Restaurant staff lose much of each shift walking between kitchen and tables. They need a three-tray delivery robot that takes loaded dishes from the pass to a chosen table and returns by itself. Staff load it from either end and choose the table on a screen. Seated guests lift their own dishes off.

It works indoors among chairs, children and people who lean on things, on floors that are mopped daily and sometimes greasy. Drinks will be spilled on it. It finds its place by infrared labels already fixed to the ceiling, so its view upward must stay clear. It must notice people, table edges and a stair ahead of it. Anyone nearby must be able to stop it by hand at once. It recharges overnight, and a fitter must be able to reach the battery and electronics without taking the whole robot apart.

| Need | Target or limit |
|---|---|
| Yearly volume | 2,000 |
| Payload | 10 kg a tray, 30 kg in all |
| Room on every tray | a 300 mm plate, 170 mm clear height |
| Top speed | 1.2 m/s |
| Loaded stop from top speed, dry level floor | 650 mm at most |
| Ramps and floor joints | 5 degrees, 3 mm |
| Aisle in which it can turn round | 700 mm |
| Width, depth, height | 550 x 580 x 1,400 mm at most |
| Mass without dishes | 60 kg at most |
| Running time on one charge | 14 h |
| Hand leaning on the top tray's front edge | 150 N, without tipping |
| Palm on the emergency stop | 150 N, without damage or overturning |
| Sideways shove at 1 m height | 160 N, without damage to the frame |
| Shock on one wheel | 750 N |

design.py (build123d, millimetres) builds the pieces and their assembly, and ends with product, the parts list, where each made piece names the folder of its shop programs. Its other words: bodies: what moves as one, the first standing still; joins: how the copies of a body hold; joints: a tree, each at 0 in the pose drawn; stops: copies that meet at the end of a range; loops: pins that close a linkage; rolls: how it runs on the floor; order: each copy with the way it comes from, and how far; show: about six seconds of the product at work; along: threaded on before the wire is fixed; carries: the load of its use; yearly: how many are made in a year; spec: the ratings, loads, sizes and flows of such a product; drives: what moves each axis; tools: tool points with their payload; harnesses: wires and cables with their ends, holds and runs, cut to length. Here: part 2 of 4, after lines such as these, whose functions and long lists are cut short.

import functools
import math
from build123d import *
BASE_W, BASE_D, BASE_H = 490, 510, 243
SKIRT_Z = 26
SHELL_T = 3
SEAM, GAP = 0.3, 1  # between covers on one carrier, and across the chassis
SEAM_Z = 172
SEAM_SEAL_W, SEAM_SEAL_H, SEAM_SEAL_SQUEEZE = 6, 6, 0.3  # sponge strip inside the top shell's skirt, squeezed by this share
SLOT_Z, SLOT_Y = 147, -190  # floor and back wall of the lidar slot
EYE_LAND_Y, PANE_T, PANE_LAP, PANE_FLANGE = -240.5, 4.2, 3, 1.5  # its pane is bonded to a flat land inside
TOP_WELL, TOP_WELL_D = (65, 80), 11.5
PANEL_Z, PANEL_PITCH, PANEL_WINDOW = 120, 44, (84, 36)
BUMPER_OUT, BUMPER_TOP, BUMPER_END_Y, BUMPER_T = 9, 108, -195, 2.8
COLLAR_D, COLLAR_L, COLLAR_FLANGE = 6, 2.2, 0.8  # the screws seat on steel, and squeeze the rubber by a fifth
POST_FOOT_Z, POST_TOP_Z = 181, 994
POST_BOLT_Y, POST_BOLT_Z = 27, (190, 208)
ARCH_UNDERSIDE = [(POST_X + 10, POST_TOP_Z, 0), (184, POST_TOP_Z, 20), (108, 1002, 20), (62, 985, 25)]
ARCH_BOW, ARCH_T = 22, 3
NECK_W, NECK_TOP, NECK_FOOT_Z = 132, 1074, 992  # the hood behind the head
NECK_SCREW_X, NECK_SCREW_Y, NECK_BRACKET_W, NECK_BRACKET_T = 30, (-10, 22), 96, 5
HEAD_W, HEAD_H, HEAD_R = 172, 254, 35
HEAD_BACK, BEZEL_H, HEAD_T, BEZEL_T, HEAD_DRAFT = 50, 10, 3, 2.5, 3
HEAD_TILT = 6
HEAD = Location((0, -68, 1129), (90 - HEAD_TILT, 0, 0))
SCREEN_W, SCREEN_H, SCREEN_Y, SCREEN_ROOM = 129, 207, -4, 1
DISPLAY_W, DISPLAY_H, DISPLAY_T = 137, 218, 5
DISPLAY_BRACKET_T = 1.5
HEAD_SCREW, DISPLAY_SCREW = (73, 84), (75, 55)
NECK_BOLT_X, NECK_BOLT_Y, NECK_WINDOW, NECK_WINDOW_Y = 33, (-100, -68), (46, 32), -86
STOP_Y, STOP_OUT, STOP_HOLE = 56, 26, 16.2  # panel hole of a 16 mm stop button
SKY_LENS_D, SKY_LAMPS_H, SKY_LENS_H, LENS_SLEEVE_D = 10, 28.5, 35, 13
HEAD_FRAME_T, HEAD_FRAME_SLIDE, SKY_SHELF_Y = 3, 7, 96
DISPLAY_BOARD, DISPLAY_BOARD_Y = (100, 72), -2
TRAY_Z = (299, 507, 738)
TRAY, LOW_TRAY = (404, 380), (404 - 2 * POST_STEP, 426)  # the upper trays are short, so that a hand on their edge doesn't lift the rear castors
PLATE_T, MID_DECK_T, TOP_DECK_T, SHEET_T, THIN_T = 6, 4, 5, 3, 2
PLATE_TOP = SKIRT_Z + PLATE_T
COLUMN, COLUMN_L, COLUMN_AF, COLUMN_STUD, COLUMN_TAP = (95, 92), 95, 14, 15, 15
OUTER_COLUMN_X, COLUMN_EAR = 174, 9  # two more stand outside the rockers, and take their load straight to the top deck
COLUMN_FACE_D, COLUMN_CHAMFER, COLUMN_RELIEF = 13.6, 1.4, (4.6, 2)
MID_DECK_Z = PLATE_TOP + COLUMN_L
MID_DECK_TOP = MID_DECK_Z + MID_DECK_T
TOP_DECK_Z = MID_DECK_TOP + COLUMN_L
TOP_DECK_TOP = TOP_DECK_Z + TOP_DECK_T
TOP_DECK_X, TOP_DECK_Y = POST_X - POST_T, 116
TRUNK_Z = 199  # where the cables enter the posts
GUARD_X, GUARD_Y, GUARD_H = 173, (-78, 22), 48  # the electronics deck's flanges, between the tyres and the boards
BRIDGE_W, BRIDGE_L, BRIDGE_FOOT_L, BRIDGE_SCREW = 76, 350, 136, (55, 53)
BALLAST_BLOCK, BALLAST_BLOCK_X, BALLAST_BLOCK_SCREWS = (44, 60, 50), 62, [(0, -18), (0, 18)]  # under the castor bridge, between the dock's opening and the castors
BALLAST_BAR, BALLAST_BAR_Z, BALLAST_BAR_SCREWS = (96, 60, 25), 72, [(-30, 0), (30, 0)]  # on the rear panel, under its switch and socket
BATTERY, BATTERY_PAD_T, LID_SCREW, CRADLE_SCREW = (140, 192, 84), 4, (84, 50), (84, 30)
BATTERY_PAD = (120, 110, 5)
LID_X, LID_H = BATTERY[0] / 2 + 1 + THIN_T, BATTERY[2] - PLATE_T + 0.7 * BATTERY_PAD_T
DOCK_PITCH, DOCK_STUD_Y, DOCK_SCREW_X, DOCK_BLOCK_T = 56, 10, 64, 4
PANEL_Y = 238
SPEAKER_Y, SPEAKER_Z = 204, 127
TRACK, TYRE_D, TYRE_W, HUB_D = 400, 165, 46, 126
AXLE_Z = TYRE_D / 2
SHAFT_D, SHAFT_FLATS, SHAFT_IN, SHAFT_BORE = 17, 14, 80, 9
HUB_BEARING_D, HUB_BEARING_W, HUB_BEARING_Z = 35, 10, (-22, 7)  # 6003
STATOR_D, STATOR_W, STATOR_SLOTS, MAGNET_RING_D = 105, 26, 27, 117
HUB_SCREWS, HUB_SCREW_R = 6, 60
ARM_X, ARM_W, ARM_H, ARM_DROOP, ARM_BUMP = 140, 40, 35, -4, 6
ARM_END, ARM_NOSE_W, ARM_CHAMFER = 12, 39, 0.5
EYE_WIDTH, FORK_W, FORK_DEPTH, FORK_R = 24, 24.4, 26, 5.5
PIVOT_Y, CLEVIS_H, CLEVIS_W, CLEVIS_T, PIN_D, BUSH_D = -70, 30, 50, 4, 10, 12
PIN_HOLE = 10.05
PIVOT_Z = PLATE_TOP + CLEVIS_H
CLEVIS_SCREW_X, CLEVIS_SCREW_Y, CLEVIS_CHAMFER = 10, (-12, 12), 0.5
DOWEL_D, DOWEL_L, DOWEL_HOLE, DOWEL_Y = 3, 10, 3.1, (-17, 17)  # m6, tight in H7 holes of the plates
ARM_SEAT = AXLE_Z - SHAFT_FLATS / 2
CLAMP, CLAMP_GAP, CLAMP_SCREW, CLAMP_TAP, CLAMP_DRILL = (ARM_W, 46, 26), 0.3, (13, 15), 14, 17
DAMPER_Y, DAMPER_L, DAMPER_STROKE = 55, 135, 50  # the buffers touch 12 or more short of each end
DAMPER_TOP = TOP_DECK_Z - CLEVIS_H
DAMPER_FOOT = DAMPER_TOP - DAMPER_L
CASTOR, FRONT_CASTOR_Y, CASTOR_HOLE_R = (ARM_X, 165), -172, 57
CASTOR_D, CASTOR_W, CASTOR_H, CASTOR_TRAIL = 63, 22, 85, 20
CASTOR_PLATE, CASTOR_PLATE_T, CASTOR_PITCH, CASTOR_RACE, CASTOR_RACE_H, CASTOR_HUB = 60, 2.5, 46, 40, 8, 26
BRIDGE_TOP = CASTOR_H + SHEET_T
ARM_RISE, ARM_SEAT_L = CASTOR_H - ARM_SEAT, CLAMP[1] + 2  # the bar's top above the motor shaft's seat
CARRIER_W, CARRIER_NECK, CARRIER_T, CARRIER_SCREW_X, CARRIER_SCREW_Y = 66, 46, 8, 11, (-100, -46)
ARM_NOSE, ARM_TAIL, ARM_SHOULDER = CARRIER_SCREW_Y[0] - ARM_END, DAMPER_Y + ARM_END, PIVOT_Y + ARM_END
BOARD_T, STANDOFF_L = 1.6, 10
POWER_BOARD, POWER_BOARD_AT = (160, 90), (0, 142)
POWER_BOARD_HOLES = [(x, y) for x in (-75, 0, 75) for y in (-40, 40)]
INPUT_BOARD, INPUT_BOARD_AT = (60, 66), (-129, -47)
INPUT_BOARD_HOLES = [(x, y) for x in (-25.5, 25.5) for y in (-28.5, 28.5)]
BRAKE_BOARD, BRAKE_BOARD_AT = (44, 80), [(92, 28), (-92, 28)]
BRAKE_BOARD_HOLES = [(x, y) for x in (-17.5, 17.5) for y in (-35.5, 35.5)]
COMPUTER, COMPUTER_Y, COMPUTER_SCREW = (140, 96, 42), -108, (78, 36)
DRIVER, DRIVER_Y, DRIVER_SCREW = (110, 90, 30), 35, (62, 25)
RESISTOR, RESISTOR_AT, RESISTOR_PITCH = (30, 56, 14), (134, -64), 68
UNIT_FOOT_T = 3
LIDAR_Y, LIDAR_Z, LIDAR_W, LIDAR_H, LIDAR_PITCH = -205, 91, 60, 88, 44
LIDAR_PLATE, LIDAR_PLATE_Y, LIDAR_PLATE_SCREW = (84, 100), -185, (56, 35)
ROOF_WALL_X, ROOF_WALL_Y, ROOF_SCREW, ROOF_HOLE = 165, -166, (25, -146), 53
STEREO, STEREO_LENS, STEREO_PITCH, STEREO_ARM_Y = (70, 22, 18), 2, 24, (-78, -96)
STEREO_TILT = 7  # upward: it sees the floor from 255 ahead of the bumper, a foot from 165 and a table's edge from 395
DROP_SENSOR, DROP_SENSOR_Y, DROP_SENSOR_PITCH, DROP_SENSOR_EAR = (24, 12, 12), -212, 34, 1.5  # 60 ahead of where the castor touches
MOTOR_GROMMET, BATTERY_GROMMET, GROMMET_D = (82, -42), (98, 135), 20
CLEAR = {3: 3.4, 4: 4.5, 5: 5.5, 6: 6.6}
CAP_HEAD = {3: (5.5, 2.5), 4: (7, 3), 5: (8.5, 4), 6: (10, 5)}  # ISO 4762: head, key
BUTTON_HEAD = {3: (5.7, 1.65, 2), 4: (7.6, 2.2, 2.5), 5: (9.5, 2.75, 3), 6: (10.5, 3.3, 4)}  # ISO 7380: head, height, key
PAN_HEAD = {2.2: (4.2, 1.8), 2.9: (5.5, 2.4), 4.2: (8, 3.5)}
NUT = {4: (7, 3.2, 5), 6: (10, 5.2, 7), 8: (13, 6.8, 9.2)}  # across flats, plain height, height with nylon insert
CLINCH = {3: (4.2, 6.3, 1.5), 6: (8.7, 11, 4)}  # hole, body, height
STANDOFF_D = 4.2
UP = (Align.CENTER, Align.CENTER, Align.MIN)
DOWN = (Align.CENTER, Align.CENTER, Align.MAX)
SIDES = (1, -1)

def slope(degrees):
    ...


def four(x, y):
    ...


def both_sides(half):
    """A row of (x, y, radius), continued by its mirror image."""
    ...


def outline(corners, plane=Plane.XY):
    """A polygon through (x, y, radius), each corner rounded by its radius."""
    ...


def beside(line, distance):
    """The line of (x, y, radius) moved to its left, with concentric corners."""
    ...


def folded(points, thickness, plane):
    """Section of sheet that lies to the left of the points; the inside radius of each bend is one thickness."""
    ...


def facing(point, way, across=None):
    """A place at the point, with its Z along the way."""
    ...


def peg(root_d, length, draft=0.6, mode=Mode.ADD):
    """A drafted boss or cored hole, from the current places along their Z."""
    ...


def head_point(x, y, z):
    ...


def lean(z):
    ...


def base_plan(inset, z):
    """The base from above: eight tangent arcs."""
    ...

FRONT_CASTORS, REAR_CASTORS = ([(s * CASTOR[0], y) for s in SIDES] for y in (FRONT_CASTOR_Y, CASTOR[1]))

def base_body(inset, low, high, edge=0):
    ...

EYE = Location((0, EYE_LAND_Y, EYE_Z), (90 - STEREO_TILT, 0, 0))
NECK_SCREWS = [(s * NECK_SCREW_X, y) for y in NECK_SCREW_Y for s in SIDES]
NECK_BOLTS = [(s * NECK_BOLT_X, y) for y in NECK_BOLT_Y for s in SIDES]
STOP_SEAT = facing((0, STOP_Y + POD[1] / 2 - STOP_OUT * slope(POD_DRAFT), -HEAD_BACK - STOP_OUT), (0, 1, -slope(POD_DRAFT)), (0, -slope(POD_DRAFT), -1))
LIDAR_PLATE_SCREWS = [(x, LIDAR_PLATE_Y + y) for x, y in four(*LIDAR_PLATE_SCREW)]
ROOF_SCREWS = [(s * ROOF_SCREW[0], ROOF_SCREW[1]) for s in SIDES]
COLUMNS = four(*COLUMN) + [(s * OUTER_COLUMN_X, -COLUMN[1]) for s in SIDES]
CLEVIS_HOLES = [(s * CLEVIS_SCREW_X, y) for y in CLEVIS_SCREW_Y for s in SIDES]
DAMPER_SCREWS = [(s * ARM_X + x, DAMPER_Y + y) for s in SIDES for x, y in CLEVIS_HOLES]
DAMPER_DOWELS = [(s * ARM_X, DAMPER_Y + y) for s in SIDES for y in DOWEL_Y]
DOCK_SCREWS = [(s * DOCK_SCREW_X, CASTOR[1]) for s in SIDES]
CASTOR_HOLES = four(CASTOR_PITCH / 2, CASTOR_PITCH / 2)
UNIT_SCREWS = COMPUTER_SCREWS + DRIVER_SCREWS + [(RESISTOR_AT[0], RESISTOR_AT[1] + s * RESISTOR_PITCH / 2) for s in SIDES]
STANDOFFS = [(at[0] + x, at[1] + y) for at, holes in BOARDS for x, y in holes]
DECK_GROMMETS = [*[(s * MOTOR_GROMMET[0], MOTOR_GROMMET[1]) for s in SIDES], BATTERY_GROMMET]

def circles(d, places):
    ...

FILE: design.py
def ballast(size, screws):
    """A sawn length of flat bar; its screwed face is at z = 0."""
    with BuildPart() as block:
        Box(*size, align=DOWN)
        with Locations(*screws):
            Cylinder(3, CLAMP_TAP, align=DOWN, mode=Mode.SUBTRACT)  # M6
            Cylinder(2.5, CLAMP_DRILL, align=DOWN, mode=Mode.SUBTRACT)
    return block.part


def make_ballast_block():
    return ballast(BALLAST_BLOCK, BALLAST_BLOCK_SCREWS)


def make_ballast_bar():
    return ballast(BALLAST_BAR, BALLAST_BAR_SCREWS)


def make_column():
    """A hexagon pillar with an M6 stud under z = 0 and an M6 hole in its top."""
    face, neck, relief = COLUMN_FACE_D / 2, COLUMN_RELIEF[0] / 2, -COLUMN_RELIEF[1]
    with BuildPart() as column:
        with BuildSketch(Plane.XZ):
            with BuildLine():
                Polyline((0, -COLUMN_STUD), (2.3, -COLUMN_STUD), (3, 0.7 - COLUMN_STUD), (3, relief), (neck, relief), (neck, 0), (face, 0), (face + COLUMN_CHAMFER, COLUMN_CHAMFER),
                         (face + COLUMN_CHAMFER, COLUMN_L - COLUMN_CHAMFER), (face, COLUMN_L), (3, COLUMN_L), (3, COLUMN_L - COLUMN_TAP), (2.5, COLUMN_L - COLUMN_TAP),
                         (2.5, COLUMN_L - COLUMN_TAP - 3), (0, COLUMN_L - COLUMN_TAP - 4.5), close=True)
            make_face()
        revolve(axis=Axis.Z)
        with BuildSketch():
            RegularPolygon(COLUMN_AF / 2, 6, major_radius=False)
        extrude(amount=COLUMN_L, both=True, mode=Mode.INTERSECT)
    return column.part


def make_electronics_deck():
    edge, notch = GUARD_X - 3 * MID_DECK_T, ARM_X - 22
    ear, root = OUTER_COLUMN_X + COLUMN_EAR, COLUMN_EAR - COLUMN[1]
    half = [(edge - 40, -160, 10), (ear, -COLUMN[1] - COLUMN_EAR, 10), (ear, root, 5), (edge, root, 0),
            (edge, DAMPER_Y - 27, 5), (notch, DAMPER_Y - 27, 8), (notch, DAMPER_Y + 30, 8), (edge, DAMPER_Y + 30, 5), (edge, 158, 5), (108, 158, 8), (108, 190, 10)]
    with BuildPart() as deck:
        with BuildSketch():
            add(outline(both_sides(half)))
        extrude(amount=MID_DECK_T)
        guards = folded([(-GUARD_X, GUARD_H), (-GUARD_X, 0), (GUARD_X, 0), (GUARD_X, GUARD_H)], MID_DECK_T, Plane.XZ.offset(-GUARD_Y[1]))
        extrude(guards, amount=GUARD_Y[1] - GUARD_Y[0])
        fillet(deck.edges().filter_by(Axis.X).group_by(Axis.Z)[-1], 8)
        for d, places in ((CLEAR[6], COLUMNS + [(s * ARM_X, 0) for s in SIDES]), (STANDOFF_D, STANDOFFS), (GROMMET_D, DECK_GROMMETS), (4, UNIT_SCREWS)):  # the last are M4
            with Locations(*places):
                Hole(d / 2)
    return deck.part


def make_top_deck():
    """A pan with its underside at z = 0; the posts are bolted to its two deep flanges."""
    x, y, drop = TOP_DECK_X - TOP_DECK_T, TOP_DECK_Y - TOP_DECK_T, POST_FOOT_Z - TOP_DECK_Z - 1
    side, end, ear, root = x - TOP_DECK_T, y - TOP_DECK_T, OUTER_COLUMN_X + COLUMN_EAR, COLUMN_EAR - COLUMN[1]
    with BuildPart() as deck:
        with BuildSketch():
            add(outline(both_sides([(ear, -end, 5), (ear, root, 2), (side, root, 0), (side, end, 8)])))
        extrude(amount=TOP_DECK_T)
        extrude(folded([(-x, drop), (-x, 0), (x, 0), (x, drop)], TOP_DECK_T, Plane.XZ), amount=78, both=True)
        fillet(deck.edges().filter_by(Axis.X).group_by(Axis.Z)[0], 8)
        extrude(folded([(-y, -20), (-y, 0), (y, 0), (y, -20)], TOP_DECK_T, Plane.YZ), amount=x - 16, both=True)
        with BuildSketch():
            RectangleRounded(150, 110, 15)  # reach to the plugs
            with Locations(*COLUMNS):
                Circle(CLEAR[6] / 2)
            with Locations(*DAMPER_SCREWS):
                Circle(2.5)  # M5
            with Locations(*DAMPER_DOWELS):
                Circle(DOWEL_D / 2)
            with Locations(*four(*TOP_WELL), *[(0, at) for at in STEREO_ARM_Y]):
                Circle(2)  # M4
        extrude(amount=TOP_DECK_T, mode=Mode.SUBTRACT)
        with BuildSketch(Plane.YZ), Locations((0, -TOP_DECK_Z)):
            with Locations(*[(s * POST_BOLT_Y, z) for z in POST_BOLT_Z for s in SIDES]):
                Circle(CLINCH[6][0] / 2)
            with Locations((0, TRUNK_Z), (DAMPER_Y, DAMPER_TOP)):
                Circle(GROMMET_D / 2)
        extrude(amount=TOP_DECK_X, both=True, mode=Mode.SUBTRACT)
    return deck.part


def make_battery_cradle():
    """Closes the battery's opening from below."""
    y = BATTERY[1] / 2 + 1 + THIN_T
    with BuildPart() as cradle:
        with BuildSketch():
            RectangleRounded(2 * LID_SCREW[0] + 16, 2 * LID_SCREW[1] + 24, 5)
            circles(CLEAR[4], four(*CRADLE_SCREW))
            circles(5, four(*LID_SCREW))  # room for the tips of the lid's screws
        extrude(amount=THIN_T)
        extrude(folded([(-y, 28), (-y, 0), (y, 0), (y, 28)], THIN_T, Plane.YZ), amount=BATTERY[0] / 2 - 4, both=True)
        fillet(cradle.edges().filter_by(Axis.Y).group_by(Axis.Z)[-1], 5)
    return cradle.part


def make_battery_lid():
    x, foot = LID_X - THIN_T, LID_SCREW[0] + 8
    with BuildPart() as lid:
        extrude(folded([(-foot, 0), (-x, 0), (-x, LID_H), (x, LID_H), (x, 0), (foot, 0)], THIN_T, Plane.XZ), amount=LID_SCREW[1] + 12, both=True)
        fillet(lid.edges().filter_by(Axis.Z).filter_by(lambda e: abs(e.center().X) > foot - 1), 5)
        with Locations(*four(*LID_SCREW), *four(*CRADLE_SCREW)):
            Hole(2.5)
    return lid.part


def make_battery_pad():
    with BuildPart() as pad:
        with BuildSketch():
            RectangleRounded(*BATTERY_PAD)
        extrude(amount=BATTERY_PAD_T)
    return pad.part


LIDAR_HOLES = four(LIDAR_PITCH / 2, LIDAR_PITCH / 2)


def make_lidar_plate():
    """A hat section between the front castors; its feet are at z = 0."""
    high, web, foot = LIDAR_Z - SHEET_T - PLATE_TOP, LIDAR_PLATE[0] / 2 - SHEET_T, LIDAR_PLATE_SCREW[0] + 10
    with BuildPart() as plate:
        extrude(folded([(-foot, 0), (-web, 0), (-web, high), (web, high), (web, 0), (foot, 0)], SHEET_T, Plane.XZ.offset(-LIDAR_PLATE_Y)), amount=LIDAR_PLATE[1] / 2, both=True)
        fillet(plate.edges().filter_by(Axis.Z).filter_by(lambda e: abs(e.center().X) > foot - 1), 5)
        for d, places in ((6, LIDAR_PLATE_SCREWS), (CLEAR[3], [(x, LIDAR_Y + y) for x, y in LIDAR_HOLES]), (4, ROOF_SCREWS)):  # the last are M4
            with Locations(*places):
                Hole(d / 2)
    return plate.part


ROOF_Z = SEAM_Z + GAP


def make_slot_roof():
    """Ceiling of the lidar slot, and a bulkhead behind it. It stands on the lidar's plate, and stays when either shell comes off."""
    leg, heel, eave = LIDAR_PLATE[0] / 2 - 2 * SHEET_T, LIDAR_PLATE_Y + LIDAR_PLATE[1] / 2, ROOF_WALL_Y - 2 * SHEET_T
    section = folded([(eave - 1, ROOF_Z), (ROOF_WALL_Y, ROOF_Z), (ROOF_WALL_Y, LIDAR_Z), (heel, LIDAR_Z)], SHEET_T, Plane.YZ)
    wall = both_sides([(leg, LIDAR_Z - 1, 0), (leg, MID_DECK_Z, 10), (leg + 30, SLOT_Z, 10), (ROOF_WALL_X, SLOT_Z, 6), (ROOF_WALL_X, BASE_H, 0)])
    with BuildPart() as roof:
        extrude(section, amount=ROOF_WALL_X + 1, both=True)
        extrude(outline(wall, Plane.XZ), amount=BASE_D / 2, mode=Mode.INTERSECT)
        fillet(roof.edges().filter_by(Axis.Z).group_by(Axis.Y)[-1], 5)
        with BuildSketch(Plane.XY.offset(ROOF_Z)):
            add(base_plan(SHELL_T + (1 - SEAM_SEAL_SQUEEZE) * SEAM_SEAL_W + lean(ROOF_Z), 0))
            split(bisect_by=Plane.XZ.offset(-eave))
            circles(ROOF_HOLE, [(0, LIDAR_Y)])
        extrude(amount=SHEET_T)
        with Locations(*[(x, y, LIDAR_Z) for x, y in ROOF_SCREWS]):
            Hole(CLEAR[4] / 2)
    return roof.part


STEREO_CAMERA = EYE * Pos(0, 0, -PANE_FLANGE - GAP - STEREO_LENS - STEREO[1])


def make_camera_bracket():
    camera = Pos(0, 0, -TOP_DECK_TOP) * STEREO_CAMERA
    tip = (camera * Pos(0, -STEREO[2] / 2, -THIN_T)).position
    with BuildPart() as bracket:
        extrude(folded([(tip.Y, tip.Z), (tip.Y - tip.Z * slope(STEREO_TILT), 0), (STEREO_ARM_Y[0] + 10, 0)], THIN_T, Plane.YZ), amount=22, both=True)
        fillet(bracket.edges().filter_by(Axis.Z).group_by(Axis.Y)[-1], 5)
        with Locations(*[(0, y) for y in STEREO_ARM_Y]):
            Hole(CLEAR[4] / 2)
        with Locations(camera), GridLocations(STEREO_PITCH, 0, 2, 1):
            Cylinder(CLEAR[3] / 2, 3 * THIN_T, mode=Mode.SUBTRACT)
    return bracket.part


def make_rear_panel():
    """Stands on the rear bridge's foot, and carries the main switch and the charging socket."""
    foot_y, z = CASTOR[1] + BRIDGE_SCREW[1], PANEL_Z - PLATE_TOP - SHEET_T
    with BuildPart() as panel:
        extrude(folded([(foot_y - 9, 0), (PANEL_Y, 0), (PANEL_Y, z + 25)], SHEET_T, Plane.YZ), amount=BRIDGE_SCREW[0] + 9, both=True)
        fillet(panel.edges().filter_by(Axis.Y).group_by(Axis.Z)[-1], 12)
        with Locations(*[(s * BRIDGE_SCREW[0], foot_y) for s in SIDES]):
            Hole(CLEAR[5] / 2)
        with Locations(*[facing((x, PANEL_Y, BALLAST_BAR_Z - PLATE_TOP - SHEET_T), (0, 1, 0)) for x, _ in BALLAST_BAR_SCREWS]):
            Hole(CLEAR[6] / 2)
        for s, d in ((1, 16.2), (-1, 20.2)):  # GX16 socket, round rocker switch
            with Locations(facing((s * PANEL_PITCH / 2, PANEL_Y, z), (0, 1, 0))):
                Hole(d / 2)
    return panel.part


SPEAKER_W, SPEAKER_CUT, SPEAKER_PITCH, SPEAKER_BASKET = 52, 48, 42, 18
SPEAKER_HOLES = four(SPEAKER_PITCH / 2, SPEAKER_PITCH / 2)


def make_speaker_bracket():
    """Its origin is a rear castor's axis, whose bolts it shares."""
    y, z = SPEAKER_Y - CASTOR[1], SPEAKER_Z - BRIDGE_TOP
    with BuildPart() as bracket:
        extrude(folded([(-33, 0), (y, 0), (y, z + 30)], THIN_T, Plane.YZ), amount=33, both=True)
        fillet(bracket.edges().filter_by(Axis.Y).group_by(Axis.Z)[-1], 8)
        with Locations(*CASTOR_HOLES):
            Hole(CLEAR[6] / 2)
        with BuildSketch(Plane.XZ), Locations((0, z)):
            Circle(SPEAKER_CUT / 2)
            with Locations(*SPEAKER_HOLES):
                Circle(CLINCH[3][0] / 2)
        extrude(amount=-y, mode=Mode.SUBTRACT)
    return bracket.part


def make_dock_block():
    with BuildPart() as block:
        with BuildSketch():
            RectangleRounded(2 * DOCK_SCREW_X + 16, 60, 8)
        extrude(amount=-DOCK_BLOCK_T, taper=2)
        with Locations(*four(DOCK_PITCH / 2, DOCK_STUD_Y), *[(x, 0) for x, _ in DOCK_SCREWS]):
            Cone(CLEAR[4] / 2 + 0.1, CLEAR[4] / 2, DOCK_BLOCK_T, align=DOWN, mode=Mode.SUBTRACT)
    return block.part


def make_dock_contact():
    with BuildPart() as contact:
        with BuildSketch():
            RectangleRounded(DOCK_PITCH - 10, 52, 5)
            circles(4, [(0, s * DOCK_STUD_Y) for s in SIDES])  # M4 clinch studs
        extrude(amount=THIN_T)
    return contact.part


def head_back_y(z):
    """Y of the head's back at a height."""
    _, y0, z0 = head_point(0, 0, -HEAD_BACK)
    return y0 + (z - z0) * slope(HEAD_TILT)


def make_neck_bracket():
    top = NECK_TOP - 9
    with BuildPart() as bracket:
        extrude(folded([(head_back_y(top), top), (head_back_y(NECK_FOOT_Z), NECK_FOOT_Z), (NECK_SCREW_Y[1] + 8, NECK_FOOT_Z)], NECK_BRACKET_T, Plane.YZ), amount=NECK_BRACKET_W / 2, both=True)
        with Locations(*[(x, y, NECK_FOOT_Z) for x, y in NECK_SCREWS]):
            Cylinder(CLEAR[4] / 2, 2 * NECK_BRACKET_T, mode=Mode.SUBTRACT)
        with BuildSketch(Plane(HEAD).offset(-HEAD_BACK)):
            with Locations(*NECK_BOLTS):
                Circle(2)  # M4
            with Locations((0, NECK_WINDOW_Y)):
                RectangleRounded(*NECK_WINDOW, 8)
        extrude(amount=NECK_BRACKET_T + 1, both=True, mode=Mode.SUBTRACT)
    return bracket.part


DISPLAY_BOARD_HOLES = [(x, DISPLAY_BOARD_Y + y) for x, y in four(DISPLAY_BOARD[0] / 2 - 4, DISPLAY_BOARD[1] / 2 - 4)]
HEAD_FLOOR = HEAD_T - HEAD_BACK
SKY_CAMERA_OUT, SKY_CAMERA_PITCH = 24.5, 22
SKY_SHELF = Pos(0, SKY_SHELF_Y, HEAD_FLOOR) * Rot(HEAD_TILT - 90, 0, 0) * Pos(0, -SKY_CAMERA_OUT, 0)  # level when the head leans


def make_head_frame():
    """Lies on the floor of the head shell; carries the display board, and on its shelf the ceiling camera."""
    tip = (SKY_SHELF * Pos(0, -16, 0)).position
    low = NECK_BOLT_Y[0] - 10
    with BuildPart() as frame:
        extrude(folded([(low, HEAD_FLOOR), (SKY_SHELF_Y, HEAD_FLOOR), (tip.Y, tip.Z)], HEAD_FRAME_T, Plane.YZ), amount=60, both=True)
        extrude(outline(both_sides([(55, low, 8), (55, STOP_Y, 10), (22, SKY_SHELF_Y - 12, 6), (22, HEAD_H / 2, 0)])), amount=-HEAD_BACK, mode=Mode.INTERSECT)
        with BuildSketch(Plane.XY.offset(HEAD_FLOOR)):
            with Locations(*NECK_BOLTS):
                Circle(CLEAR[4] / 2)
            with Locations(*DISPLAY_BOARD_HOLES):
                Circle(STANDOFF_D / 2)
            with Locations((0, NECK_WINDOW_Y)):
                RectangleRounded(*NECK_WINDOW, 8)
            with Locations((0, STOP_Y)):
                Circle(12 + HEAD_FRAME_SLIDE)
        extrude(amount=HEAD_FRAME_T, mode=Mode.SUBTRACT)
        with Locations(SKY_SHELF), Locations(*[(s * SKY_CAMERA_PITCH / 2, 0) for s in SIDES]):
            Cylinder(CLEAR[3] / 2, 3 * HEAD_FRAME_T, mode=Mode.SUBTRACT)
    return frame.part


def make_display_bracket():
    with BuildPart() as bracket:
        with BuildSketch():
            RectangleRounded(2 * DISPLAY_SCREW[0] + 12, 2 * DISPLAY_SCREW[1] + 30, 6)
            RectangleRounded(90, 70, 8, mode=Mode.SUBTRACT)
            circles(CLEAR[3], four(*DISPLAY_SCREW))
        extrude(amount=DISPLAY_BRACKET_T)
    return bracket.part


# Suspension


def make_clevis():
    """Its back is at z = 0 and its pin lies along X over the origin."""
    x, eye, end = CLEVIS_W / 2, 11, CLEVIS_SCREW_Y[1] + 10
    with BuildPart() as clevis:
        extrude(folded([(-x, CLEVIS_H + eye), (-x, 0), (x, 0), (x, CLEVIS_H + eye)], CLEVIS_T, Plane.XZ), amount=end + 1, both=True)
        cheek = both_sides([(end, -1, 0), (end, 16, 4), (8, CLEVIS_H + eye, 10)])
        extrude(outline(cheek, Plane.YZ), amount=CLEVIS_W, both=True, mode=Mode.INTERSECT)
        with Locations(*CLEVIS_HOLES):
            Hole(CLEAR[5] / 2)
        with Locations(*[(0, y) for y in DOWEL_Y]):
            Hole(DOWEL_HOLE / 2)
        with Locations(*[facing((s * x, 0, CLEVIS_H), (s, 0, 0)) for s in SIDES]):
            CounterSinkHole(PIN_HOLE / 2, PIN_HOLE / 2 + CLEVIS_CHAMFER, x, 90)
    return clevis.part


CARRIER_SCREWS = [(s * CARRIER_SCREW_X, y) for y in CARRIER_SCREW_Y for s in SIDES]
DROP_SENSOR_HOLES = [(s * DROP_SENSOR_PITCH / 2, 0) for s in SIDES]
ARM_BORES = [(PIVOT_Y, PIVOT_Z - ARM_SEAT, BUSH_D, ARM_NOSE_W), (DAMPER_Y, DAMPER_FOOT - ARM_SEAT, PIN_HOLE, ARM_W)]  # y, z, diameter, length; the bush seat is 12 H7


def make_swing_arm():
    """A solid bar, as the overhung wheel twists it. The motor shaft crosses its seat at y = 0, z = 0."""
    with BuildPart() as arm:
        with BuildSketch(Plane.XY.offset(ARM_RISE)):
            with Locations((0, (ARM_SHOULDER + ARM_TAIL) / 2)):
                Rectangle(ARM_W, ARM_TAIL - ARM_SHOULDER)
            with Locations((0, (ARM_NOSE + ARM_SHOULDER) / 2)):
                Rectangle(ARM_NOSE_W, ARM_SHOULDER - ARM_NOSE)
            with Locations((0, ARM_TAIL)):
                RectangleRounded(FORK_W, 2 * FORK_DEPTH, FORK_R, mode=Mode.SUBTRACT)
            circles(CLEAR[6], four(*CLAMP_SCREW))
        extrude(amount=-ARM_H)
        Box(ARM_W, ARM_SEAT_L, ARM_RISE, align=UP, mode=Mode.SUBTRACT)
        with Locations(*[(x, y, ARM_RISE) for x, y in CARRIER_SCREWS]):
            Cylinder(3, CLAMP_TAP, align=DOWN, mode=Mode.SUBTRACT)  # M6
            Cylinder(2.5, CLAMP_DRILL, align=DOWN, mode=Mode.SUBTRACT)
        for y, z, d, length in ARM_BORES:
            with Locations(*[facing((s * length / 2, y, z), (s, 0, 0)) for s in SIDES]):
                CounterSinkHole(d / 2, d / 2 + ARM_CHAMFER, length / 2, 90)
    return arm.part


def make_castor_carrier():
    """Lengthens the arm over the front castor; the drop sensor looks down through its tip."""
    half, neck = CARRIER_W / 2, CARRIER_NECK / 2
    flank = [(DROP_SENSOR_PITCH / 2 + 5, DROP_SENSOR_Y - 12, 8), (half, FRONT_CASTOR_Y - half, 8), (half, FRONT_CASTOR_Y + half, 8), (neck, ARM_NOSE, 20), (neck, CARRIER_SCREW_Y[1] + ARM_END, 5)]
    with BuildPart() as carrier:
        with BuildSketch():
            add(outline(both_sides(flank)))
            circles(CLEAR[6], CARRIER_SCREWS + [(x, FRONT_CASTOR_Y + y) for x, y in CASTOR_HOLES])
            circles(3, [(x, DROP_SENSOR_Y) for x, _ in DROP_SENSOR_HOLES])  # M3
            circles(11, [(0, DROP_SENSOR_Y)])
        extrude(amount=CARRIER_T)
    return carrier.part


CLAMP_SLOT, CLAMP_CHAMFER = (SHAFT_D + 0.1, SHAFT_FLATS - CLAMP_GAP), 0.5


def make_shaft_clamp():
    """Its slot opens at z = 0 and bears on the upper flat of the motor shaft."""
    with BuildPart() as clamp:
        Box(*CLAMP, align=UP)
        Box(CLAMP[0], *CLAMP_SLOT, align=UP, mode=Mode.SUBTRACT)
        chamfer(clamp.edges().filter_by(Axis.X).group_by(Axis.Z)[0].sort_by(Axis.Y)[1:3], CLAMP_CHAMFER)
        with Locations(*four(*CLAMP_SCREW)):
            Cylinder(3, CLAMP_TAP, align=UP, mode=Mode.SUBTRACT)  # M6
            Cylinder(2.5, CLAMP_DRILL, align=UP, mode=Mode.SUBTRACT)
    return clamp.part


# Circuit boards


def bare_board(size, holes):
    with BuildPart() as board:
        with BuildSketch():
            RectangleRounded(*size, 3)
            circles(3.2, holes)
        extrude(amount=BOARD_T)
    return board.part


def make_power_board():
    return bare_board(POWER_BOARD, POWER_BOARD_HOLES)


def make_input_board():
    return bare_board(INPUT_BOARD, INPUT_BOARD_HOLES)


def make_brake_board():
    return bare_board(BRAKE_BOARD, BRAKE_BOARD_HOLES)


# Bought hub motor: Z points outward along the axle from the middle of the tyre


def ring(outer, inner, low, high, mode=Mode.ADD):
    with BuildSketch(Plane.XY.offset(low)) as section:
        Circle(outer / 2)
        if inner:
            Circle(inner / 2, mode=Mode.SUBTRACT)
    extrude(section.sketch, amount=high - low, mode=mode)


def make_motor_shaft():
    with BuildPart() as shaft:
        ring(SHAFT_D, 0, -SHAFT_IN, HUB_BEARING_Z[1] + HUB_BEARING_W)
        chamfer(shaft.edges().filter_by(GeomType.CIRCLE), 0.5)
        with Locations(*[(s * (SHAFT_FLATS / 2 + 2), 0, -SHAFT_IN) for s in SIDES]):
            Box(4, SHAFT_D, ARM_W, align=UP, mode=Mode.SUBTRACT)
        ring(SHAFT_BORE, 0, -SHAFT_IN, -4, Mode.SUBTRACT)
        with Locations(facing((0, 0, -7), (1, 0, 0))):
            Cylinder(2.5, SHAFT_D, align=UP, mode=Mode.SUBTRACT)  # the leads come in from the stator
    return shaft.part


def make_motor_stator():
    with BuildPart() as stator:
        with BuildSketch():
            Circle(STATOR_D / 2)
            Circle(29, mode=Mode.SUBTRACT)
            with PolarLocations(STATOR_D / 2 - 8, STATOR_SLOTS):
                Rectangle(18, 4.5, mode=Mode.SUBTRACT)
        extrude(amount=STATOR_W / 2, both=True)
        ring(58, 26, -1, 3)
        ring(26, SHAFT_D, -4, 6)
    return stator.part


def make_motor_winding():
    with BuildPart() as winding:
        for low in (-STATOR_W / 2 - 4, STATOR_W / 2):
            ring(STATOR_D - 5, STATOR_D - 34, low, low + 4)
        with PolarLocations(STATOR_D / 2 - 10, STATOR_SLOTS):
            Box(13, 4, STATOR_W)
    return winding.part


def make_motor_encoder():
    with BuildPart() as encoder:
        ring(54, SHAFT_D, -11.4, -9.8)
        with PolarLocations(22, 3):
            with Locations((0, 0, -9.8)):
                Box(6, 10, 4, align=UP)
    return encoder.part


def make_motor_magnet_ring():
    with BuildPart() as magnets:
        ring(MAGNET_RING_D, STATOR_D + 1.4, -STATOR_W / 2 - 1, STATOR_W / 2 + 1)
    return magnets.part


def make_motor_hub():
    face = TYRE_W / 2
    with BuildPart() as hub:
        ring(HUB_D, 0, 4 - face, face)
        ring(MAGNET_RING_D, 0, 4 - face, face - 4, Mode.SUBTRACT)
        ring(HUB_BEARING_D + 9, HUB_BEARING_D, HUB_BEARING_Z[1], face - 4)
        ring(HUB_BEARING_D, HUB_BEARING_D - 4, HUB_BEARING_Z[1] + HUB_BEARING_W, face - 4)
        ring(HUB_D - 20, 50, face - 1, face, Mode.SUBTRACT)
    return hub.part


def make_motor_cover():
    face = TYRE_W / 2
    with BuildPart() as cover:
        ring(HUB_D, HUB_BEARING_D, -face, 4 - face)
        ring(MAGNET_RING_D, MAGNET_RING_D - 5, 4 - face, 7 - face)
        ring(HUB_BEARING_D + 9, HUB_BEARING_D, 4 - face, HUB_BEARING_Z[0] + HUB_BEARING_W)
        ring(HUB_BEARING_D + 9, HUB_BEARING_D - 5, -face - 6, HUB_BEARING_Z[0])
        with BuildSketch(Plane.XY.offset(-face)):  # the heads of its countersunk screws
            with PolarLocations(HUB_SCREW_R, HUB_SCREWS):
                Circle(2.7)
                Circle(2.35, mode=Mode.SUBTRACT)
                RegularPolygon(0.75, 6, major_radius=False)
        extrude(amount=0.8, mode=Mode.SUBTRACT)
    return cover.part


def make_motor_seal():
    with BuildPart() as seal:
        ring(HUB_BEARING_D - 5, SHAFT_D + 3, -TYRE_W / 2 - 5.5, -TYRE_W / 2 - 0.5)
        ring(SHAFT_D + 3, SHAFT_D - 1.4, -TYRE_W / 2 - 5.5, -TYRE_W / 2 - 4.5)  # the lip, drawn free
    return seal.part


def make_bearing_inner_ring():
    with BuildPart() as inner:
        ring(SHAFT_D + 6, SHAFT_D, 0, HUB_BEARING_W)
    return inner.part


def make_bearing_outer_ring():
    with BuildPart() as outer:
        ring(HUB_BEARING_D, SHAFT_D + 6.1, 0, HUB_BEARING_W)
    return outer.part


def make_tyre():
    with BuildPart() as tyre:
        ring(TYRE_D, HUB_D, -TYRE_W / 2, TYRE_W / 2)
        fillet(tyre.edges().filter_by(GeomType.CIRCLE).group_by(SortBy.RADIUS)[-1], 8)
        for z in (-7, 5):
            ring(TYRE_D + 2, TYRE_D - 4, z, z + 2, Mode.SUBTRACT)
        with Locations((0, 0, -17), (0, 0, 17)), PolarLocations(TYRE_D / 2, 24, 7.5):
            Box(4, 3, 14, mode=Mode.SUBTRACT)
    return tyre.part


# Bought oil damper: the lower eye lies along X at the origin
PISTON_Z, PISTON_H = 85, 6


def damper_eye(z, width):
    """A ball joint between two chamfered spacers; it lets the damper lean by 5 degrees."""
    with BuildPart() as eye:
        Cylinder(6.5, width - 0.4)
        chamfer(eye.edges().filter_by(GeomType.CIRCLE), 0.8)
        Cylinder(12, 8)
        Sphere(8.5)
    with Locations(facing((0, 0, z), (1, 0, 0))):
        add(eye.part)
        Cylinder(PIN_D / 2 + 0.03, width, mode=Mode.SUBTRACT)


def make_damper_body():
    low = PISTON_Z - DAMPER_STROKE / 2
    with BuildPart() as body:
        ring(20, 0, low - 5, DAMPER_L - 16)
        ring(12, 0, DAMPER_L - 16, DAMPER_L - 10)
        damper_eye(DAMPER_L, CLEVIS_W - 2 * CLEVIS_T - 0.6)
        ring(15.1, 0, low, low + DAMPER_STROKE + PISTON_H, Mode.SUBTRACT)
        ring(8.1, 0, low - 5, low, Mode.SUBTRACT)
    return body.part


def make_damper_rod():
    with BuildPart() as rod:
        ring(12, 0, 10, 23)
        ring(8, 0, 23, PISTON_Z)
        ring(15, 0, PISTON_Z, PISTON_Z + PISTON_H)
        damper_eye(0, EYE_WIDTH)
    return rod.part


# Bought castor: the plate's top is at z = 0 and the wheel trails at -X
CASTOR_AXLE = facing((-CASTOR_TRAIL, 0, CASTOR_D / 2 - CASTOR_H), (0, 1, 0))
CASTOR_CROWN = -CASTOR_PLATE_T - CASTOR_RACE_H


def make_castor_plate():
    with BuildPart() as plate:
        with BuildSketch():
            RectangleRounded(CASTOR_PLATE, CASTOR_PLATE, 6)
            circles(CLEAR[6], CASTOR_HOLES)
        extrude(amount=-CASTOR_PLATE_T)
        ring(CASTOR_RACE, 0, CASTOR_CROWN + CASTOR_RACE_H / 2 + 0.05, -CASTOR_PLATE_T)
        ring(10, 0, CASTOR_CROWN - 4, -CASTOR_PLATE_T)  # king pin
        ring(16, 0, CASTOR_CROWN - 5, CASTOR_CROWN - CASTOR_PLATE_T - 0.05)
    return plate.part


def make_castor_fork():
    y, axle = CASTOR_HUB / 2, CASTOR_AXLE.position.Z
    with BuildPart() as fork:
        extrude(folded([(-y, axle - 10), (-y, CASTOR_CROWN - CASTOR_PLATE_T), (y, CASTOR_CROWN - CASTOR_PLATE_T), (y, axle - 10)], CASTOR_PLATE_T, Plane.YZ), amount=CASTOR_D, both=True)
        leg = [(CASTOR_RACE / 2, 0, 0), (CASTOR_RACE / 2, CASTOR_CROWN - 8, 4), (5 - CASTOR_TRAIL, axle - 9, 8), (-CASTOR_TRAIL - 11, axle - 9, 8), (-CASTOR_RACE / 2, CASTOR_CROWN - 8, 4), (-CASTOR_RACE / 2, 0, 0)]
        extrude(outline(leg, Plane.XZ), amount=CASTOR_D, both=True, mode=Mode.INTERSECT)
        ring(CASTOR_RACE, 0, CASTOR_CROWN, CASTOR_CROWN + CASTOR_RACE_H / 2)
        ring(10.1, 0, CASTOR_CROWN - 5, 0, Mode.SUBTRACT)
        with Locations(CASTOR_AXLE):
            Cylinder(3, CASTOR_HUB + 2)
            with Locations(*[(0, 0, s * (y + CASTOR_PLATE_T + 1)) for s in SIDES]):
                Cylinder(5, 2)
    return fork.part


def make_castor_wheel():
    with BuildPart() as wheel:
        with Locations(CASTOR_AXLE):
            Cylinder(CASTOR_D / 2, CASTOR_W)
        fillet(wheel.edges().filter_by(GeomType.CIRCLE), 5)
        with Locations(CASTOR_AXLE):
            with Locations(*[(0, 0, s * CASTOR_W / 2) for s in SIDES]):
                Cylinder(CASTOR_D / 3, 6, mode=Mode.SUBTRACT)
            Cylinder(9, CASTOR_HUB - 0.4)
            Cylinder(3.05, CASTOR_HUB, mode=Mode.SUBTRACT)
    return wheel.part

# Bought electrics. A socket is (plug, middle of its mouth, way out, way along its pins)
PLUGS = {"JST XH 2": (7.3, 5.7, 5), "JST XH 4": (12.3, 5.7, 5), "JST PH 2": (5.8, 4.5, 4.5), "JST PH 3": (7.8, 4.5, 4.5), "JST PH 4": (9.8, 4.5, 4.5), "JST PH 8": (17.8, 4.5, 4.5),
         "JST VH 2": (7.9, 8.5, 7), "XT30": (10.2, 5.2, 6), "MR30": (11.7, 5.5, 6), "RJ45": (11.7, 6.5, 13), "USB-A": (13, 5.5, 12), "FFC 40": (20.5, 0.4, 3)}  # width, height, depth
X, Y, Z, NX, NY, NZ = (1, 0, 0), (0, 1, 0), (0, 0, 1), (-1, 0, 0), (0, -1, 0), (0, 0, -1)
COMPUTER_SOCKETS = {
    "head": ("RJ45", (COMPUTER[0] / 2, -32, 18), X, Y), "ceiling": ("USB-A", (COMPUTER[0] / 2, -10, 18), X, Y),
    "lidar": ("JST XH 4", (-COMPUTER[0] / 2, -20, 14), NX, Y), "stereo": ("USB-A", (-COMPUTER[0] / 2, -12, 29), NX, Y),
    "serial": ("JST PH 4", (-50, COMPUTER[1] / 2, 28), Y, X), "right speaker": ("JST PH 2", (-20, COMPUTER[1] / 2, 28), Y, X),
    "supply": ("JST XH 2", (0, COMPUTER[1] / 2, 28), Y, X), "left speaker": ("JST PH 2", (20, COMPUTER[1] / 2, 28), Y, X)}
DRIVER_SOCKETS = {
    "left phases": ("MR30", (48, -32, DRIVER[2]), Z, Y), "left encoder": ("JST PH 8", (48, -10, DRIVER[2]), Z, Y),
    "right phases": ("MR30", (-48, -32, DRIVER[2]), Z, Y), "right encoder": ("JST PH 8", (-48, -10, DRIVER[2]), Z, Y),
    "supply": ("XT30", (48, 30, DRIVER[2]), Z, X), "bus": ("JST PH 3", (-48, 14, DRIVER[2]), Z, Y),
    "resistor": ("JST VH 2", (48, 13, DRIVER[2]), Z, Y), "stop": ("JST PH 4", (-46, 30, DRIVER[2]), Z, X)}
BATTERY_SOCKETS = {"out": ("XT30", (-45, 80, BATTERY[2] + 3.8), X, Y)}
DISPLAY_BOARD_Z = HEAD_FLOOR + 8
DISPLAY_SOCKETS = {
    "network": ("JST PH 4", (10, -DISPLAY_BOARD[1] / 2, BOARD_T + 3.5), NY, X), "supply": ("JST XH 2", (-14, -DISPLAY_BOARD[1] / 2, BOARD_T + 4), NY, X),
    "panel": ("FFC 40", (0, 24, BOARD_T + 5), Z, X)}
AERIAL_SOCKET = (40, 14, BOARD_T + 1.2)
SKY_CAMERA_SOCKETS = {"usb": ("JST PH 4", (15, 0, 8.8), X, Y)}
DROP_SENSOR_SOCKETS = {"out": ("JST PH 3", (0, 0, DROP_SENSOR[2]), Z, X)}
LIDAR_LEAD = (-LIDAR_W / 2 - 5, 22, 24)


def sockets(table, housings=False):
    for plug, at, out, row in table.values():
        width, height, depth = PLUGS[plug]
        with Locations(facing(at, out, row)):
            if housings:
                Box(width + 2.6, height + 2.6, depth + 2.2, align=DOWN)
            Box(width + 0.4, height + 0.4, depth + 0.3, align=DOWN, mode=Mode.SUBTRACT)


def tapped_from_below(d, depth, places):
    with Locations(*places):
        Cylinder(d / 2, depth, align=UP, mode=Mode.SUBTRACT)


def mounting_foot(x, y):
    with BuildSketch() as foot:
        RectangleRounded(2 * x + 14, 2 * y + 14, 4)
        circles(CLEAR[4], four(x, y))
    extrude(foot.sketch, amount=UNIT_FOOT_T)


def make_computer():
    with BuildPart() as computer:
        Box(*COMPUTER, align=UP)
        fillet(computer.edges().filter_by(Axis.Z), 4)
        with Locations((0, 0, COMPUTER[2])), GridLocations(9, 0, 14, 1):
            Box(6, COMPUTER[1], 6, align=DOWN, mode=Mode.SUBTRACT)
        sockets(COMPUTER_SOCKETS)
        mounting_foot(*COMPUTER_SCREW)
    return computer.part


def make_servo_driver():
    with BuildPart() as driver:
        Box(*DRIVER, align=UP)
        fillet(driver.edges().filter_by(Axis.Z), 3)
        with Locations((0, 0, 13)), GridLocations(8, DRIVER[1], 10, 2):
            Box(4, 8, 18, mode=Mode.SUBTRACT)
        sockets(DRIVER_SOCKETS)
        mounting_foot(*DRIVER_SCREW)
    return driver.part


RESISTOR_LEAD = (-10, RESISTOR[1] / 2, 8)


def make_brake_resistor():
    with BuildPart() as resistor:
        Box(*RESISTOR, align=UP)
        chamfer(resistor.edges().filter_by(Axis.Y).group_by(Axis.Z)[-1], 2)
        with BuildSketch():
            RectangleRounded(RESISTOR[0], RESISTOR_PITCH + 12, 3)
            circles(CLEAR[4], [(0, s * RESISTOR_PITCH / 2) for s in SIDES])
        extrude(amount=UNIT_FOOT_T)
    return resistor.part


def make_battery():
    with BuildPart() as battery:
        Box(*BATTERY, align=UP)
        fillet(battery.edges(), 3)
        sockets(BATTERY_SOCKETS, housings=True)
    return battery.part


def make_lidar():
    with BuildPart() as lidar:
        Box(LIDAR_W, LIDAR_W, 52, align=UP)
        fillet(lidar.edges().filter_by(Axis.Z), 7)
        with Locations((0, 0, 52)):
            peg(LIDAR_W - 4, LIDAR_H - 52, 5)
        fillet(lidar.edges().group_by(Axis.Z)[-1], 4)
        with Locations(facing(LIDAR_LEAD, NX)):
            Cylinder(4, 8, align=DOWN)
        tapped_from_below(3, 7, LIDAR_HOLES)
    return lidar.part


def make_stereo_camera():
    """Looks along Z from its back at z = 0."""
    with BuildPart() as camera:
        with BuildSketch():
            RectangleRounded(STEREO[0], STEREO[2], 5)
        extrude(amount=STEREO[1])
        with Locations((-20, 0, STEREO[1]), (0, 0, STEREO[1]), (20, 0, STEREO[1])):
            peg(11, STEREO_LENS, 20)
        tapped_from_below(3, 6, [(s * STEREO_PITCH / 2, 0) for s in SIDES])
    return camera.part


def make_drop_sensor():
    """Looks down from its face at z = 0."""
    with BuildPart() as sensor:
        Box(*DROP_SENSOR, align=UP)
        with BuildSketch():
            SlotCenterToCenter(DROP_SENSOR_PITCH, 8)
            circles(CLEAR[3], DROP_SENSOR_HOLES)
        extrude(amount=DROP_SENSOR_EAR)
        ring(9, 0, -4, 0)  # lens
        sockets(DROP_SENSOR_SOCKETS)
    return sensor.part


def make_ceiling_camera():
    with BuildPart() as camera:
        Box(30, 30, 12, align=UP)
        fillet(camera.edges().filter_by(Axis.Z), 3)
        ring(14, 0, 12, 25)
        ring(22, 0, 25, SKY_LAMPS_H)  # ring of infrared lamps round the lens
        ring(SKY_LENS_D, 0, SKY_LAMPS_H, SKY_LENS_H)
        sockets(SKY_CAMERA_SOCKETS)
        tapped_from_below(3, 6, [(s * SKY_CAMERA_PITCH / 2, 0) for s in SIDES])
    return camera.part


def make_lens_sleeve():
    """Shuts the window's hole against dust, and screens the lens from the lamps."""
    with BuildPart() as sleeve:
        ring(LENS_SLEEVE_D, SKY_LENS_D, 0, 6)
    return sleeve.part


DISPLAY_Z = BEZEL_H - BEZEL_T - DISPLAY_T


def make_display():
    with BuildPart() as display:
        Box(DISPLAY_W, DISPLAY_H, DISPLAY_T, align=UP)
        with BuildSketch(Plane.XY.offset(DISPLAY_T)):
            RectangleRounded(SCREEN_W, SCREEN_H, 1.5)
        extrude(amount=BEZEL_T - 0.2)
    return display.part


def make_display_tape():
    with BuildPart() as foam:
        with BuildSketch():
            RectangleRounded(DISPLAY_W - 7, 2 * DISPLAY_SCREW[1] + 24, 4)
            RectangleRounded(DISPLAY_W - 31, 2 * DISPLAY_SCREW[1], 4, mode=Mode.SUBTRACT)
        extrude(amount=DISPLAY_Z - DISPLAY_BRACKET_T)
    return foam.part


def make_display_board():
    with BuildPart() as board:
        add(bare_board(DISPLAY_BOARD, [(x, y - DISPLAY_BOARD_Y) for x, y in DISPLAY_BOARD_HOLES]))
        with Locations((0, -8, BOARD_T)):
            Box(28, 28, 7, align=UP)  # heat sink on the processor
            with GridLocations(56, 16, 2, 2):
                Box(13, 10, 1.2, align=UP)
        with Locations(AERIAL_SOCKET):
            Cylinder(1, 1.2, align=DOWN)
        sockets(DISPLAY_SOCKETS, housings=True)
    return board.part


def make_aerial():
    with BuildPart() as aerial:
        Box(10, 40, 0.8, align=UP)
    return aerial.part


RIBBON_Z, RIBBON_T = 68, 4


def make_bumper_switch():
    with BuildPart() as ribbon:
        add(base_body(-RIBBON_T, RIBBON_Z, RIBBON_Z + 14))
        add(base_body(0, SKIRT_Z, SEAM_Z), mode=Mode.SUBTRACT)
        split(bisect_by=Plane.XZ.offset(10 - BUMPER_END_Y))
    return ribbon.part


SPEAKER_TAGS = (0, 22, -SPEAKER_BASKET - 5)


def make_speaker():
    with BuildPart() as speaker:
        with BuildSketch():
            RectangleRounded(SPEAKER_W, SPEAKER_W, 5)
            circles(CLEAR[3], SPEAKER_HOLES)
        extrude(amount=0.8)
        ring(SPEAKER_CUT - 1, 0, -SPEAKER_BASKET, 2)
        ring(36, 0, -32, -SPEAKER_BASKET)
        with Locations(facing((0, 0, 2), NZ)):
            peg(SPEAKER_CUT - 5, 12, 48, Mode.SUBTRACT)
        with Locations(SPEAKER_TAGS), GridLocations(6, 0, 2, 1):
            Box(2.4, 0.5, 5, align=UP)
    return speaker.part


STOP_TRAVEL, STOP_TABS, STOP_DEEP = 4, (4.4, 6.6), 34


def stop_tail(play=0, mode=Mode.ADD):
    """The beaded tail of the button, over which the contact block snaps."""
    ring(13 + play, 0, -12, -9.5, mode)
    ring(13.8 + play, 0, -14 - play, -12, mode)


def make_stop_body():
    with BuildPart() as body:
        ring(20, 0, 0, 5)
        fillet(body.edges().group_by(Axis.Z)[-1], 1.2)
        ring(16, 0, -9.5, 0)
        stop_tail()
        ring(10.6, 0, -14, -1, Mode.SUBTRACT)
        ring(13.3, 0, 0.2, 5, Mode.SUBTRACT)
    return body.part


def make_stop_head():
    with BuildPart() as head:
        ring(30, 0, 13, 27)
        fillet(head.edges().group_by(Axis.Z)[-1], 7)
        ring(13, 0, 0.2 + STOP_TRAVEL, 13)
    return head.part


def make_stop_nut():
    with BuildPart() as nut:
        ring(21, 16, -HEAD_T - 4, -HEAD_T)
    return nut.part


def make_stop_contacts():
    with BuildPart() as contacts:
        with Locations((0, 0, -9.5)):
            Box(20, 20, 6, align=DOWN)
            Box(17.6, 17.8, 18.5, align=DOWN)
        stop_tail(0.1, Mode.SUBTRACT)
        with Locations(*[(x, y, -STOP_DEEP) for x, y in four(*STOP_TABS)]):
            Box(2.8, 0.5, 6, align=UP)
    return contacts.part


SOCKET_PINS, SOCKET_DEEP = 7.6, 12


def make_charging_socket():
    """Its flange lies behind the panel at z = 0."""
    with BuildPart() as socket:
        ring(16, 0, -7.5, 11.5)
        ring(19, 0, -2.5, 0)
        ring(13.2, 0, 1, 11.5, Mode.SUBTRACT)
        with Locations((0, 0, -SOCKET_DEEP)), GridLocations(SOCKET_PINS, 0, 2, 1):
            Cylinder(1, 21.5, align=UP)
    return socket.part


def make_socket_nut():
    with BuildPart() as nut:
        with BuildSketch(Plane.XY.offset(SHEET_T)):
            RegularPolygon(9.5, 6, major_radius=False)
            Circle(8, mode=Mode.SUBTRACT)
        extrude(amount=3)
    return nut.part


SWITCH_TABS, SWITCH_DEEP = 7, 22


def make_main_switch():
    with BuildPart() as switch:
        ring(23, 0, 0, 2)
        fillet(switch.edges().group_by(Axis.Z)[-1], 1)
        ring(19.8, 0, -14, 0)
        extrude(outline(both_sides([(10.7, -SHEET_T, 0), (9.4, -13, 0)]), Plane.XZ), amount=2.5, both=True)  # sprung wings
        with Locations(Rot(10, 0, 0)):
            Cylinder(8.3, 8)
        with Locations((0, 0, -SWITCH_DEEP)), GridLocations(0, SWITCH_TABS, 1, 2):
            Box(4.8, 0.8, 8, align=UP)
    return switch.part


def make_static_chain():
    """A ring tag with a bead chain that trails to the floor."""
    length = (SKIRT_Z - 0.6 - 1.6) / 0.8
    with BuildPart() as chain:
        with BuildSketch():
            with Locations((0, 5)):
                SlotCenterToCenter(10, 8, rotation=90)
            Circle(2.15, mode=Mode.SUBTRACT)
        extrude(amount=-1)
        with Locations(facing((0, 11, -0.6), (0, 0.6, -0.8))):
            Cylinder(0.5, length, align=UP)
            with Locations(*[(0, 0, length - 4 * k) for k in range(7)]):
                Sphere(1.6)
    return chain.part


TIE_MOUNT_H = 5


def make_tie_mount():
    with BuildPart() as mount:
        Box(19, 19, 1.5, align=UP)
        Box(9, 7, TIE_MOUNT_H, align=UP)
        with Locations((0, 0, 1.5)):
            Box(9, 4.6, 2, align=UP, mode=Mode.SUBTRACT)
    return mount.part


def make_grommet(panel):
    """The tapered nose is pushed through the hole."""
    hole, bore = GROMMET_D / 2, GROMMET_D / 2 - 3
    with BuildPart() as grommet:
        with BuildSketch(Plane.XZ):
            Polygon((bore, 2.5), (bore, -panel - 2.5), (hole - 0.5, -panel - 2.5), (hole + 1, -panel), (hole, -panel), (hole, 0), (hole + 2, 0), (hole + 2, 2.5), align=None)
        revolve(axis=Axis.Z)
    return grommet.part


# Standard parts


def make_buffer(d, height, stud):
    with BuildPart() as buffer:
        ring(d, 0, 0, height)
        fillet(buffer.edges().group_by(Axis.Z)[-1], 3)
        ring(6, 0, -stud, 0)
    return buffer.part


def make_blanking_plug(hole):
    with BuildPart() as blank:
        ring(hole + 0.2, hole - 4, -5, 0)
        chamfer(blank.edges().group_by(Axis.Z)[0].sort_by(SortBy.RADIUS)[-1], 0.8)
        ring(hole + 3, 0, 0, 0.8)
    return blank.part


def make_dowel_pin():
    with BuildPart() as pin:
        ring(DOWEL_D, 0, 0, DOWEL_L)
        chamfer(pin.edges().filter_by(GeomType.CIRCLE), DOWEL_D / 10)
    return pin.part


def make_weld_nut():
    with BuildPart() as nut:
        Box(14, 14, 6.5, align=UP)
        chamfer(nut.edges().filter_by(Axis.Z), 1.2)
        Hole(4)
    return nut.part


def make_bumper_collar():
    with BuildPart() as collar:
        ring(COLLAR_D, 4.2, 0, COLLAR_L)
        ring(2 * COLLAR_D, 4.2, COLLAR_L, COLLAR_L + COLLAR_FLANGE)
    return collar.part


def make_pivot_bush():
    with BuildPart() as bush:
        ring(18, PIN_D + 0.06, 0, 1)
        ring(BUSH_D, PIN_D + 0.06, -6, 0)
    return bush.part


def key_socket(size, top, depth):
    with BuildSketch(Plane.XY.offset(top)) as hexagon:
        RegularPolygon(size / 2, 6, major_radius=False)
    extrude(hexagon.sketch, amount=-depth, mode=Mode.SUBTRACT)


def make_shoulder_screw(length):
    with BuildPart() as screw:
        ring(16, 0, length, length + 7)
        ring(PIN_D, 0, 0, length)
        chamfer(screw.edges().group_by(Axis.Z)[0], 0.3)
        ring(8, 0, -13, 0)
        chamfer(screw.edges().group_by(Axis.Z)[0], 0.7)
        key_socket(5, length + 7, 4.2)
    return screw.part


def make_cap_screw(d, length):
    head, key = CAP_HEAD[d]
    with BuildPart() as screw:
        ring(head, 0, 0, d)
        ring(d, 0, -length, 0)
        chamfer(screw.edges().group_by(Axis.Z)[0] + screw.edges().group_by(Axis.Z)[-1], d / 10)
        key_socket(key, d, 0.55 * d)
    return screw.part


def make_button_screw(d, length):
    head, high, key = BUTTON_HEAD[d]
    with BuildPart() as screw:
        ring(head, 0, 0, high)
        fillet(screw.edges().group_by(Axis.Z)[-1], 0.8 * high)
        ring(d, 0, -length, 0)
        chamfer(screw.edges().group_by(Axis.Z)[0], d / 10)
        key_socket(key, high, 0.6 * high)
    return screw.part


def make_tapping_screw(d, length):
    head, high = PAN_HEAD[d]
    with BuildPart() as screw:
        ring(head, 0, 0, high)
        fillet(screw.edges().group_by(Axis.Z)[-1], 0.4 * high)
        ring(d, 0, 0.8 * d - length, 0)
        with Locations((0, 0, -length)):
            Cone(d / 10, d / 2, 0.8 * d, align=UP)
        with Locations((0, 0, high)), PolarLocations(0, 2, angular_range=180):
            Box(head / 2, head / 8, high / 2, align=DOWN, mode=Mode.SUBTRACT)
    return screw.part


def make_nut(d, locking=True):
    flats, plain, high = NUT[d]
    with BuildPart() as nut:
        with BuildSketch():
            RegularPolygon(flats / 2, 6, major_radius=False)
            Circle(d / 2, mode=Mode.SUBTRACT)
        extrude(amount=plain)
        if locking:
            ring(0.9 * flats, d, plain, high)
    return nut.part


def make_thumb_nut():
    with BuildPart() as nut:
        ring(8, 4, 0, 5.2)
        ring(16, 4, 5.2, 9.2)
    return nut.part


def make_clinch_stud(length):
    with BuildPart() as stud:
        ring(4, 0, 0, length)
        chamfer(stud.edges().group_by(Axis.Z)[-1], 0.45)
    return stud.part


def make_clinch_nut(d):
    hole, body, height = CLINCH[d]
    with BuildPart() as nut:
        ring(body, d, 0, height)
        ring(hole, d, -0.9, 0)
    return nut.part


def make_standoff(length):
    with BuildPart() as standoff:
        ring(STANDOFF_D, 3, 0, length)
    return standoff.part


# Where the copies stand: piece, then the places of its copies by use
HANDS = {"left": 1, "right": -1}
ENDS = {"front": -1, "rear": 1}
TURNED = {"left": Rot(0, 0, 0), "right": Rot(0, 0, 180)}
CORNERS = {f"{end} {hand}": point for end, row in zip(ENDS, (FRONT_CASTORS, REAR_CASTORS)) for hand, point in zip(HANDS, row)}


def at(points, z, way=Z):
    return [facing((x, y, z), way, X) for x, y in points]


def within(frame, places):
    return [frame * place for place in places]


def one(place):
    return {"all": [place]}


def each_hand(places, use=""):
    return {f"{hand} {use}".strip(): places(s) for hand, s in HANDS.items()}


def each_post(places, use=""):
    return {f"{hand} {use}".strip(): within(turn, places) for hand, turn in TURNED.items()}


def on_axle(*offsets):
    return each_hand(lambda s: [facing((s * (TRACK / 2 + z), 0, AXLE_Z), (s, 0, 0), Z) for z in offsets])


def across_arm(s, reach, y, z):
    """A place on a pin of the arm, at the reach outward of its middle, facing away from that middle."""
    return facing((s * (ARM_X + reach), y, z), (s * math.copysign(1, reach), 0, 0), Y)


def on_arm(s, points, ahead=0):
    return [(s * ARM_X + x, ahead + y) for x, y in points]


REAR_BOLTS = [(x + u, y + v) for x, y in REAR_CASTORS for u, v in CASTOR_HOLES]
CASTORS = {name: [Pos(x, y, CASTOR_H) * Rot(0, 0, -90)] for name, (x, y) in CORNERS.items()}
DAMPERS = each_hand(lambda s: [Pos(s * ARM_X, DAMPER_Y, DAMPER_FOOT)])
SPEAKERS = {hand: facing((s * CASTOR[0], SPEAKER_Y, SPEAKER_Z), Y, NX) for hand, s in HANDS.items()}
LIDAR = Pos(0, LIDAR_Y, LIDAR_Z)
CARRIER_TOP = CASTOR_H + CARRIER_T
SKY_CAMERA = HEAD * SKY_SHELF
STOP = HEAD * STOP_SEAT
SOCKET = facing((PANEL_PITCH / 2, PANEL_Y - SHEET_T, PANEL_Z), Y, X)
SWITCH = facing((-PANEL_PITCH / 2, PANEL_Y, PANEL_Z), Y, X)
BATTERY_AT = Pos(0, 0, SKIRT_Z)
COMPUTER_AT, DRIVER_AT = Pos(0, COMPUTER_Y, MID_DECK_TOP), Pos(0, DRIVER_Y, MID_DECK_TOP)
BRAKE_RESISTOR = Pos(*RESISTOR_AT, MID_DECK_TOP)
DISPLAY_BOARD_AT = HEAD * Pos(0, DISPLAY_BOARD_Y, DISPLAY_BOARD_Z)
AERIAL = HEAD * Pos(63, 44, HEAD_FLOOR)
DOCK_Z, RING_T = SKIRT_Z - DOCK_BLOCK_T - THIN_T, 0.8
DOCK_STUDS = [(x, CASTOR[1] + y) for x, y in four(DOCK_PITCH / 2, DOCK_STUD_Y)]
LEVELS = dict(zip(("low", "middle", "top"), zip(TRAY_Z, (LOW_TRAY[0], TRAY[0], TRAY[0]))))

# Cable tie mounts: what they stick to, their place with Y along the cable
POST_TIE_Z = (258, 340, 460, 565, 690, 820, 945)
ARCH_FLOOR = [Vector(x, 0, z) for x, z, _ in beside(ARCH_UNDERSIDE, -ARCH_T)[1:3]]
ARCH_TIE = facing((ARCH_FLOOR[0] + ARCH_FLOOR[1]) / 2, Vector(Y).cross(ARCH_FLOOR[1] - ARCH_FLOOR[0]), Y)
